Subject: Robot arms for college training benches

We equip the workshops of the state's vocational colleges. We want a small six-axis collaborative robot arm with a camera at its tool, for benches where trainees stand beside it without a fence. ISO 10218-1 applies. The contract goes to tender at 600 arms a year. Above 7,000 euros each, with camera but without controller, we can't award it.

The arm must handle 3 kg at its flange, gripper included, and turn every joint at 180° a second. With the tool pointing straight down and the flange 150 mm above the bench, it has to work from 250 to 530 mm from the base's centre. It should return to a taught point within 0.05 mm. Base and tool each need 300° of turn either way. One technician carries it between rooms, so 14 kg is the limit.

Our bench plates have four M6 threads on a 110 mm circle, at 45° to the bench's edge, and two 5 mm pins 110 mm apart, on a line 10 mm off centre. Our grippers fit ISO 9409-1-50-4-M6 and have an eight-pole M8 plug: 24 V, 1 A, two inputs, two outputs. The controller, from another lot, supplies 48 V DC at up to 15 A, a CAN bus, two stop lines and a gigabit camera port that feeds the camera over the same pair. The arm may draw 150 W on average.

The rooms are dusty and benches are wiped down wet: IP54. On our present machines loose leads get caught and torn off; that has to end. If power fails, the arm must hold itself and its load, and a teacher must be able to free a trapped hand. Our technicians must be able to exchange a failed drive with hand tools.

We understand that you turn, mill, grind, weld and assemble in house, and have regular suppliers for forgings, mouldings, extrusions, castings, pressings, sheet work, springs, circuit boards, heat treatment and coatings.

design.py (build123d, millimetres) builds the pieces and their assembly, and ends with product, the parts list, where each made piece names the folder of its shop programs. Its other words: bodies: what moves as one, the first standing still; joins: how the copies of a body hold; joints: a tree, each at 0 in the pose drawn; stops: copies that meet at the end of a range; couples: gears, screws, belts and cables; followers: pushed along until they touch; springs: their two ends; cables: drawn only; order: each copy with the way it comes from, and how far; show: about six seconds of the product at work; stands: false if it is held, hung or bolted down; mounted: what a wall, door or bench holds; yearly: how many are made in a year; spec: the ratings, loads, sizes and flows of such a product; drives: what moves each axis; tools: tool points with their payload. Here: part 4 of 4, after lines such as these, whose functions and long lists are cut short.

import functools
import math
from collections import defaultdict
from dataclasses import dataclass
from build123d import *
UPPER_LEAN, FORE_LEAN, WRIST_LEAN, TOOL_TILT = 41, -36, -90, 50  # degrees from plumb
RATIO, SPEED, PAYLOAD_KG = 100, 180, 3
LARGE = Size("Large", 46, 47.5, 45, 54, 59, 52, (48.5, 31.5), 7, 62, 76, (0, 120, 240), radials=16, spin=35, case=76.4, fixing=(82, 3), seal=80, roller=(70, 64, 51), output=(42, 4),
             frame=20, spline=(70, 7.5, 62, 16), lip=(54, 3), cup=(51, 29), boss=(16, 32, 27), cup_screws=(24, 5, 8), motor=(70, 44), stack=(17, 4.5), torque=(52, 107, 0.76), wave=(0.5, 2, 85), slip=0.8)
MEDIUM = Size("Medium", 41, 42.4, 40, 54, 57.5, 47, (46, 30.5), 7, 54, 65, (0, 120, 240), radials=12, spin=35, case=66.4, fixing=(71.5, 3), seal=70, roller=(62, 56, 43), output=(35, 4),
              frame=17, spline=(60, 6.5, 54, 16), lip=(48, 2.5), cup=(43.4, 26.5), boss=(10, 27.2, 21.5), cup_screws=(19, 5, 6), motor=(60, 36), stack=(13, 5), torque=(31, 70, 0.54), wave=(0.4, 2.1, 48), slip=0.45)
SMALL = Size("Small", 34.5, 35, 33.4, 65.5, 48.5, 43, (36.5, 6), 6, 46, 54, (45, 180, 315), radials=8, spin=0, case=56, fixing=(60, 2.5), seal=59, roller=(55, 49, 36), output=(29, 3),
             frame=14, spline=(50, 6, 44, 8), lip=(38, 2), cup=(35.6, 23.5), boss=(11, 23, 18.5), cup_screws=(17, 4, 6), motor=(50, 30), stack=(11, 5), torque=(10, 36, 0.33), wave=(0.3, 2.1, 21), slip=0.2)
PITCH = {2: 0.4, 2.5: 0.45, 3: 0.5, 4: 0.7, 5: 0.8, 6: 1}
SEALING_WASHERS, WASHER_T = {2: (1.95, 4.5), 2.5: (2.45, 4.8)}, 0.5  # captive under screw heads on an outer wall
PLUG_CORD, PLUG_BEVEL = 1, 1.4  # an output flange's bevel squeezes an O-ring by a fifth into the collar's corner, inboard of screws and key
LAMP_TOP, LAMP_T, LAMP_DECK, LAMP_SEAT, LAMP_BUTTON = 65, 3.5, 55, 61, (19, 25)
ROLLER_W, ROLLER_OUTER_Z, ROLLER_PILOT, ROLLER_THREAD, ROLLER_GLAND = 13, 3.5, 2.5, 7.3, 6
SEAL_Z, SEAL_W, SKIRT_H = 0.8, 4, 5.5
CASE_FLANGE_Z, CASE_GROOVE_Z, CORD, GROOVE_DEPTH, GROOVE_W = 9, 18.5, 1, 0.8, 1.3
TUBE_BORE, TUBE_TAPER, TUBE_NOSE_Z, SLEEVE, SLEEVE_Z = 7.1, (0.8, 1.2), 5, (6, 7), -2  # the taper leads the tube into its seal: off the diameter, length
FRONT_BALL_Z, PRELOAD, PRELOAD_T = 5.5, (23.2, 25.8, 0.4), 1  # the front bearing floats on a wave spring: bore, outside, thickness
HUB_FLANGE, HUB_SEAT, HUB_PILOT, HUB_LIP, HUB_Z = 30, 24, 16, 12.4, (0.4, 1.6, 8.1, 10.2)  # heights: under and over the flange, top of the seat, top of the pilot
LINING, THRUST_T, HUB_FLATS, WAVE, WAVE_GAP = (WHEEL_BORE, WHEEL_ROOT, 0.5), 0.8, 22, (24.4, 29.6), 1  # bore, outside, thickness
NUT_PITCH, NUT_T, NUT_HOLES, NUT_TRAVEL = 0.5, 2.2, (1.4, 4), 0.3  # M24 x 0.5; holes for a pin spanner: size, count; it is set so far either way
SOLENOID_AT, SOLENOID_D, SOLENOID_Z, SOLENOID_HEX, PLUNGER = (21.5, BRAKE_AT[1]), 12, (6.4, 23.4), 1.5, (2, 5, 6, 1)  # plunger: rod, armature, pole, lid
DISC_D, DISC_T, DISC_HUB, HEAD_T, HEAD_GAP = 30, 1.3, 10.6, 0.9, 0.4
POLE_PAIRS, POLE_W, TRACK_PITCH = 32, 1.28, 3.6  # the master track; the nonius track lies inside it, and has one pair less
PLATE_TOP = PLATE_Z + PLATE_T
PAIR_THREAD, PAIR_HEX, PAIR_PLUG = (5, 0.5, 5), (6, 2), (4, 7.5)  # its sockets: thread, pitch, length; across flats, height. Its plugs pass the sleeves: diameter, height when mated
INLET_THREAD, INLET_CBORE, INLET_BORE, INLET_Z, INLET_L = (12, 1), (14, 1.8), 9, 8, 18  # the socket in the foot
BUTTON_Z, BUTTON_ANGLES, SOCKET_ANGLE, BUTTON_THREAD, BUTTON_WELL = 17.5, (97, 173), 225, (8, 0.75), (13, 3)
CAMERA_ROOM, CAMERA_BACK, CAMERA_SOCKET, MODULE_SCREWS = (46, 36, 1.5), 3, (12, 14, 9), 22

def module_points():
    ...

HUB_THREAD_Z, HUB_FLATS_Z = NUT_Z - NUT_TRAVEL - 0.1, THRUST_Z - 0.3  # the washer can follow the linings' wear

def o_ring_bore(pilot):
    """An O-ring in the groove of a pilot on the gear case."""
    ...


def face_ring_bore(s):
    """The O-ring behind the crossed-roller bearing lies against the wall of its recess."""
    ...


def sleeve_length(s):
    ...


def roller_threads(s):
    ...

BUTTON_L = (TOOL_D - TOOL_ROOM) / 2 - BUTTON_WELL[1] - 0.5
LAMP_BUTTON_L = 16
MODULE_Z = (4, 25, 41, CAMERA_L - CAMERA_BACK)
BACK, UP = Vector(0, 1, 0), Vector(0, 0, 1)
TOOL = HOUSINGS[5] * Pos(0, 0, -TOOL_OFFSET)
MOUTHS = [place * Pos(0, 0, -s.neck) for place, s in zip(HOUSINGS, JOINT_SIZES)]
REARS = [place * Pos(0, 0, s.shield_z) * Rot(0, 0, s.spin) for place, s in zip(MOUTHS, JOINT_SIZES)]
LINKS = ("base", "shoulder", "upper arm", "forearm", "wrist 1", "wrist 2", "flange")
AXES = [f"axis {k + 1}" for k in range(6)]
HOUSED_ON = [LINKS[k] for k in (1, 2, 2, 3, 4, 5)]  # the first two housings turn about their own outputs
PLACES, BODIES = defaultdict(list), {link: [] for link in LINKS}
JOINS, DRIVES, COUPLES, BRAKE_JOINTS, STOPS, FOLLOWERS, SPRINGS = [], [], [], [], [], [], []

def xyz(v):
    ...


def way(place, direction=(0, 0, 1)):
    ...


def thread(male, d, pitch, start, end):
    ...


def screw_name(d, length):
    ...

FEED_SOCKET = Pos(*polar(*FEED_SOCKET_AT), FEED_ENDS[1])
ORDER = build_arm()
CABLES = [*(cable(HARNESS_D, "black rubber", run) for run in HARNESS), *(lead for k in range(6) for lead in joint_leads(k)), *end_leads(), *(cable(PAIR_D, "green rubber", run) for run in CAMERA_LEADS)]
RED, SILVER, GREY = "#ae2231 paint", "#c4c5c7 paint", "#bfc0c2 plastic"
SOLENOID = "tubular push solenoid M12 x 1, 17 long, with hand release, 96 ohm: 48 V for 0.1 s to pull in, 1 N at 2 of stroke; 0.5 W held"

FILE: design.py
CODE_DISC = f"magnetic nonius code disc for iC-MU, tracks as MU2S 30-32N ({POLE_PAIRS} and {POLE_PAIRS - 1} pole pairs), {DISC_D} x {DISC_T}"
BUS_SOCKET = "board socket with keyed plug, 2 poles of 15 A and 4 of 2 A, 60 V"


def made(piece, material, finish, **more):
    return {piece: {"folder": piece.lower().replace(" ", "_"), "material": material, "finish": finish, **more}}


def bought(piece, name, finish, material, grams, **more):
    return {piece: {"bought": name, "finish": finish, "material": material, "grams": grams, **more}}

def sized_pieces(s, grams):
    """grams: inner and outer roller ring, circular spline, flexspline, wave generator, stator, rotor."""
    n, gear, roller = s.name, f"strain wave reducer set, cup type, size {s.frame}, {RATIO}:1", f"crossed roller bearing {s.boss[0]} x {s.roller[0]} x {ROLLER_W + ROLLER_PILOT:g}, sealed"
    motor = f"frameless motor {s.motor[0]} x {s.stack[0]}, 48 V, {s.torque[2]} N m, 3000 rpm"
    return {
        **made(f"{n} housing", "aluminium A356", RED), **made(f"{n} cap", "PC", SILVER), **made(f"{n} cap gasket", "foam", "grey rubber"), **made(f"{n} seam ring", "silicone", GREY),
        **made(f"{n} output flange", "aluminium 7075-T6", "aluminium"), **made(f"{n} gear case", "aluminium 6061-T6", "aluminium"), **made(f"{n} motor case", "aluminium 6061-T6", "aluminium"),
        **made(f"{n} end shield", "aluminium 7075-T6", "aluminium"), **made(f"{n} output shaft", "aluminium 7075-T6", "aluminium"), **made(f"{n} board plate", "aluminium 5052-H32", "aluminium"),
        **bought(f"{n} roller inner ring", roller, "steel", "bearing steel 100Cr6", grams[0], threads=roller_threads(s)), **bought(f"{n} roller outer ring", roller, "steel", "bearing steel 100Cr6", grams[1]),
        **bought(f"{n} circular spline", f"circular spline of {gear}", "blackened steel", "ductile iron", grams[2]),
        **bought(f"{n} flexspline", gear, "steel", "alloy steel 42CrMo4", grams[3]), **bought(f"{n} wave generator", gear, "steel", "bearing steel 100Cr6", grams[4]),
        **bought(f"{n} stator", motor, "copper", "electrical steel M270-35A", grams[5]), **bought(f"{n} magnet rotor", motor, "nickel", "steel", grams[6]),
        **bought(f"{n} output seal", f"radial lip seal {s.seal} x {s.mouth:g} x {SEAL_W} NBR", "black rubber", "rubber NBR", 4),
        f"{n} bearing O-ring": {"bought": f"ORING {face_ring_bore(s):g}x{CORD}"}, f"{n} spline O-ring": {"bought": f"ORING {o_ring_bore(s.spline[0]):g}x{CORD}"},
        f"{n} case O-ring": {"bought": f"ORING {o_ring_bore(s.case):g}x{CORD}"}, f"{n} coupling O-ring": {"bought": f"ORING {s.plug - 2 * PLUG_CORD:g}x{PLUG_CORD}"},
        **bought(f"{n} brake wave washer", f"wave spring washer {WAVE[0]} x {WAVE[1]} x {s.wave[0]}, free height {s.wave[1]}, {s.wave[2]} N at {WAVE_GAP}", "blackened steel", "spring steel", round(1.75 * s.wave[0], 1), flexible=True),
        **bought(f"{n} cable sleeve", f"polyamide tube {SLEEVE[0]} x {SLEEVE[1]}, {sleeve_length(s):g} long", "white plastic", "PA12", 1)}


# The castings are A356-T6; their heat treatment, before they are cut, is counted as part of casting
# Every metric screw, the set screws and the solenoids' bodies carry a nylon patch, which locks and seals the thread
# The drive's screws are of grade 12.9. By friction alone, those of the circular splines hold 179, 155 and 63 N m and those of the output flanges 126, 105 and 52;
# each flange also has one dowel, and each flexspline two
PIECES = {
    **made("Base", "aluminium A356", "#b0b1b3 paint"), **made("Upper arm", "aluminium A356", SILVER), **made("Forearm", "aluminium A356", SILVER),
    **sized_pieces(LARGE, (210, 105, 92, 38, 95, 320, 125)), **sized_pieces(MEDIUM, (145, 95, 62, 26, 60, 206, 59)), **sized_pieces(SMALL, (100, 80, 40, 18, 35, 125, 26)),
    **made("Rotor shaft", "alloy steel 42CrMo4", "steel"), **made("Brake wheel", "spring steel", "blackened steel"), **made("Brake thrust washer", "stainless steel 304", "stainless steel"),
    **made("Brake hub", "steel C45", "blackened steel", threads=[thread(True, HUB_SEAT, NUT_PITCH, (0, 0, HUB_Z[2]), (0, 0, HUB_THREAD_Z))]),
    **made("Brake nut", "free-cutting steel 11SMnPb30", "blackened steel", threads=[thread(False, HUB_SEAT, NUT_PITCH, (0, 0, 0), (0, 0, NUT_T))]),
    **made("Brake pin", "alloy steel 42CrMo4", "steel"), **made("Brake spring", "spring steel", "steel"),
    **made("Encoder board", "FR4", "green plastic"), **made("Driver board", "FR4", "green plastic"), **made("Tool board", "FR4", "green plastic"), **made("Light board", "FR4", "green plastic"),
    **made("Lamp cap", "PC", SILVER), **made("Light ring", "PC", "#3fe04c plastic"), **made("Tool flange", "aluminium 6061-T6", "aluminium"),
    **made("Camera bracket", "aluminium 6061-T6", "aluminium"), **made("Camera shell", "aluminium 6061-T6", "aluminium"), **made("Camera bezel", "PC", "#dc3038 plastic"), **made("Lens ring", "PC", GREY),
    **{f"Rotor bearing {ring} ring": {"bought": "BEARING 6803"} for ring in ("inner", "outer")},
    **bought("Tube bearing inner ring", "ball bearing 679-2Z, 9 x 14 x 4.5", "steel", "bearing steel 100Cr6", 0.7), **bought("Tube bearing outer ring", "ball bearing 679-2Z, 9 x 14 x 4.5", "steel", "bearing steel 100Cr6", 1.3),
    **bought("Rotor seal", "radial lip seal 17 x 23 x 3 FKM", "black rubber", "rubber FKM", 1), **bought("Tube seal", "radial lip seal 9 x 13 x 3 FKM", "black rubber", "rubber FKM", 0.5),
    **bought("Preload spring", f"bearing preload wave spring washer {PRELOAD[0]} x {PRELOAD[1]} x {PRELOAD[2]}, free height 2, 27 N at {PRELOAD_T}", "steel", "spring steel", 0.31, flexible=True),
    **bought("Bearing retaining ring", "spiral retaining ring for a bore of 26, 1.1 thick", "steel", "spring steel", 1.3, flexible=True),
    **bought("Cam circlip", "circlip DIN 471 16 x 1", "blackened steel", "spring steel", 0.7, flexible=True),
    **bought("Brake lining", "dry friction lining ring 24.2 x 30 x 0.5, resin-bonded aramid, friction 0.35", "#6b5238 plastic", "phenolic laminate", 0.2),
    **bought("Brake solenoid", SOLENOID, "zinc steel", "steel", 11, threads=[thread(True, SOLENOID_D, 1, (0, 0, PLATE_TOP), (0, 0, SOLENOID_Z[0]))]), **bought("Solenoid plunger", SOLENOID, "steel", "steel", 1.7),
    **bought("Grommet", "sleeve grommet 3 x 4 x 8", "black rubber", "silicone", 0.1), **bought("Blanking plug", "blanking plug for a 5 hole", "#3fe04c rubber", "silicone", 0.1),
    **bought("Harness bush", "slit strain relief grommet for a 16 hole and two cables, 3.4 and 1.8", "black rubber", "rubber NBR", 1), **bought("Cable tie", "cable tie 71 x 1.8", "white plastic", "PA6", 0.1, flexible=True),
    **bought("Motor encoder ring", f"{CODE_DISC}, bore {HUB_PILOT}", "blackened steel", "steel", 3.3), **bought("Output encoder ring", f"{CODE_DISC}, on a hub for a 9 shaft", "blackened steel", "steel", 4.6),
    **bought("Heat pad", "thermal gap pad 24 x 9 x 1.25, 5 W/mK", "#8fb4d8 rubber", "silicone", 1),
    **bought("Bus plug", f"{BUS_SOCKET}, side entry", "black plastic", "PA6", 2), **bought("Tool bus plug", f"{BUS_SOCKET}, upright, with side outlet", "black plastic", "PA6", 2),
    **bought("Motor plug", "board socket with keyed plug, 3 poles at 3.5, side entry, 15 A", "yellow plastic", "PA6", 3), **bought("Signal plug", "board socket with keyed plug, 8 poles at 0.8, side entry, 1 A", "white plastic", "PA6", 0.3),
    **bought("Brake plug", "board socket with keyed plug, 2 poles at 0.8, side entry, 1 A", "white plastic", "PA6", 0.1), **bought("Lamp plug", "board socket with keyed plug, 4 poles at 0.8, side entry, 1 A", "white plastic", "PA6", 0.2),
    **bought("Light board plug", "board socket with keyed plug, 4 poles at 0.8, upright, 1 A", "white plastic", "PA6", 0.2),
    **bought("Base inlet", "push-pull panel socket M12 x 1, 2 poles of 15 A, 4 of 2 A and a shielded pair of 100 ohm, 60 V, IP67", "nickel", "brass", 12, threads=[thread(True, *INLET_THREAD, (0, 0, 0), (0, 0, -INLET_L))]),
    **bought("Feed-through", "potted flange feed-through 16 with leads, 2 poles of 15 A, 4 of 2 A and a shielded pair of 100 ohm, IP67", "nickel", "brass", 25,
             threads=[thread(False, *PAIR_THREAD[:2], FEED_SOCKET.position, FEED_SOCKET.position - UP * (PAIR_THREAD[2] + 0.2))]),
    **bought("Inlet gasket", "flat gasket 16 x 30 x 1 for a flange", "black rubber", "rubber NBR", 0.6),
    **bought("Lamp button", "flat push button 19 mm with lead, IP65, 24 V", "#303236 plastic", "PC", 9, threads=[thread(True, LAMP_BUTTON[0] - 0.2, 1, (0, 0, 0), (0, 0, -LAMP_BUTTON_L))]),
    **bought("Lamp button nut", "panel nut M19 x 1", "nickel", "brass", 3, threads=[thread(False, LAMP_BUTTON[0] - 0.2, 1, (0, 0, 3), (0, 0, 0))]),
    **bought("Flange button", "flat push button M8 x 0.75, IP65, 24 V", "stainless steel", "stainless steel 304", 4, threads=[thread(True, *BUTTON_THREAD, (0, 0, 0), (0, 0, -BUTTON_L))]),
    **bought("Tool socket", "M8 panel socket, 8 poles, 24 V 1.5 A", "nickel", "brass", 5, threads=[thread(True, *BUTTON_THREAD, (0, 0, 0), (0, 0, -BUTTON_L))]),
    **bought("Camera lead plug", "nano circular panel socket M5 x 0.5 with keyed push-in plug, shielded pair of 100 ohm, 1 A, IP67", "nickel", "brass", 1.5, threads=[thread(True, *PAIR_THREAD[:2], (0, 0, 0), (0, 0, -PAIR_THREAD[2]))]),
    **bought("Camera lead grommet", "slit sleeve grommet for a 5 hole and a 1.8 cable", "black rubber", "silicone", 0.2), **bought("Camera lead tie", "cable tie 71 x 1.8", "white plastic", "PA6", 0.1, flexible=True),
    **bought("Lead clip", "cable clip for a 6 lead, with a hole for M3", "black plastic", "PA6", 0.3),
    **bought("Camera socket", "M12 panel socket, A-coded, 8 poles, IP67 when empty", "nickel", "brass", 11, threads=[thread(True, CAMERA_SOCKET[0], 1, (0, 0, 0), (0, 0, -CAMERA_BACK - 3))]),
    **bought("Camera window", "coated glass window 26 x 1.1", "#4b4d4c plastic", "glass", 1.5), **bought("Ring light", "white LED ring light 23 x 30, 12 V 1.5 W", "white plastic", "FR4", 2),
    **bought("Camera module", "GigE board camera 2592 x 1944 with 8 mm lens, 1000BASE-T1 with PoDL, 3 W", "black plastic", "aluminium", 55, threads=[thread(False, 2, PITCH[2], (*p, MODULE_Z[3]), (*p, MODULE_Z[3] - 7)) for p in module_points()]),
    **bought("Spacer M3", "knurled press-in board spacer 3.2 x 6 x 2", "steel", "stainless steel 303", 0.4), **bought("Spacer M2", "spacer washer 2.2 x 4 x 2", "aluminium", "aluminium", 0.05),
    **{piece: data for d, (_, outside) in SEALING_WASHERS.items() for piece, data in bought(f"Sealing washer M{d}", f"captive sealing washer M{d}, {outside} x {WASHER_T}", "black plastic", "PA6", 0.01).items()},
    "Key pin": {"bought": "ISO2338 3x8"}, "Dowel": {"bought": "ISO2338 2.5x8"}, "Set screw M3x4": {"bought": "ISO4026 M3x4"}, **{f"Sunk screw M3x{length}": {"bought": f"ISO10642 M3x{length}"} for length in (8, 10)}, "Tapping screw": {"bought": "TAPPING 2.2x6.5"},
    **{piece: {"bought": piece.replace("Screw", "ISO4762")} for piece in PLACES if piece.startswith("Screw")},
    screw_name(6, 16): {"bought": "ISO4762 M6x16", "finish": "stainless steel"},
}

# Travel from the stretched, upright arm, and the angle at which each axis stands here.
# Near the ends of the elbow's travel the wrist can meet the shoulder; the controller stops it first.
TRAVEL = (360, 175, 175, 175, 360, 360)
POSE = (0, -UPPER_LEAN, UPPER_LEAN - FORE_LEAN, WRIST_LEAN - FORE_LEAN, -TOOL_TILT, 0)

product = {
    "name": "Ai 3 collaborative robot arm with flange camera",
    "yearly": 600,
    "pieces": PIECES,
    "bodies": BODIES,
    "joins": JOINS,
    "joints": [
        *({"name": AXES[k], "type": "hinge", "on": LINKS[k], "moves": LINKS[k + 1], "at": xyz(MOUTHS[k].position), "axis": way(MOUTHS[k]), "range": [-TRAVEL[k] - POSE[k], TRAVEL[k] - POSE[k]]} for k in range(6)),
        *({"name": f"motor {k + 1}", "type": "hinge", "on": HOUSED_ON[k], "moves": f"rotor {k + 1}", "at": xyz(REARS[k].position), "axis": way(MOUTHS[k])} for k in range(6)),
        *BRAKE_JOINTS,
    ],
    "stops": STOPS,
    "followers": FOLLOWERS,
    "springs": SPRINGS,
    "couples": COUPLES,
    "drives": DRIVES,
    "tools": [{"on": "Tool flange-1", "at": xyz(TOOL.position), "payload_kg": PAYLOAD_KG}],
    "cables": CABLES,
    "order": ORDER,
    "show": [
        {"move": {"axis 1": -40, "axis 5": TOOL_TILT, "axis 6": 90}, "seconds": 1.3},
        {"move": {"axis 2": 35, "axis 3": 25, "axis 4": 60}, "seconds": 1.2},
        {"move": {"axis 2": 10, "axis 3": -10, "axis 4": 0}, "seconds": 1},
        {"move": {"axis 1": 110, "axis 5": -40, "axis 6": -280}, "seconds": 2.1},
        {"move": {name: 0 for name in AXES}, "seconds": 1.6},
    ],
    "stands": False,
    "mounted": ["Base-1"],
    "spec": {"grams": 12360, "volts": 48, "watts": 150, "ip": 54, "mates": [["Base-1", "PCD 110"], ["Tool flange-1", "PCD 50"]],
             "loads": [{"on": "Tool flange-1", "newtons": 2 * 9.8 * PAYLOAD_KG, "way": [0, 0, -1], "at": xyz(TOOL.position)}]},  # the payload at twice its weight
}
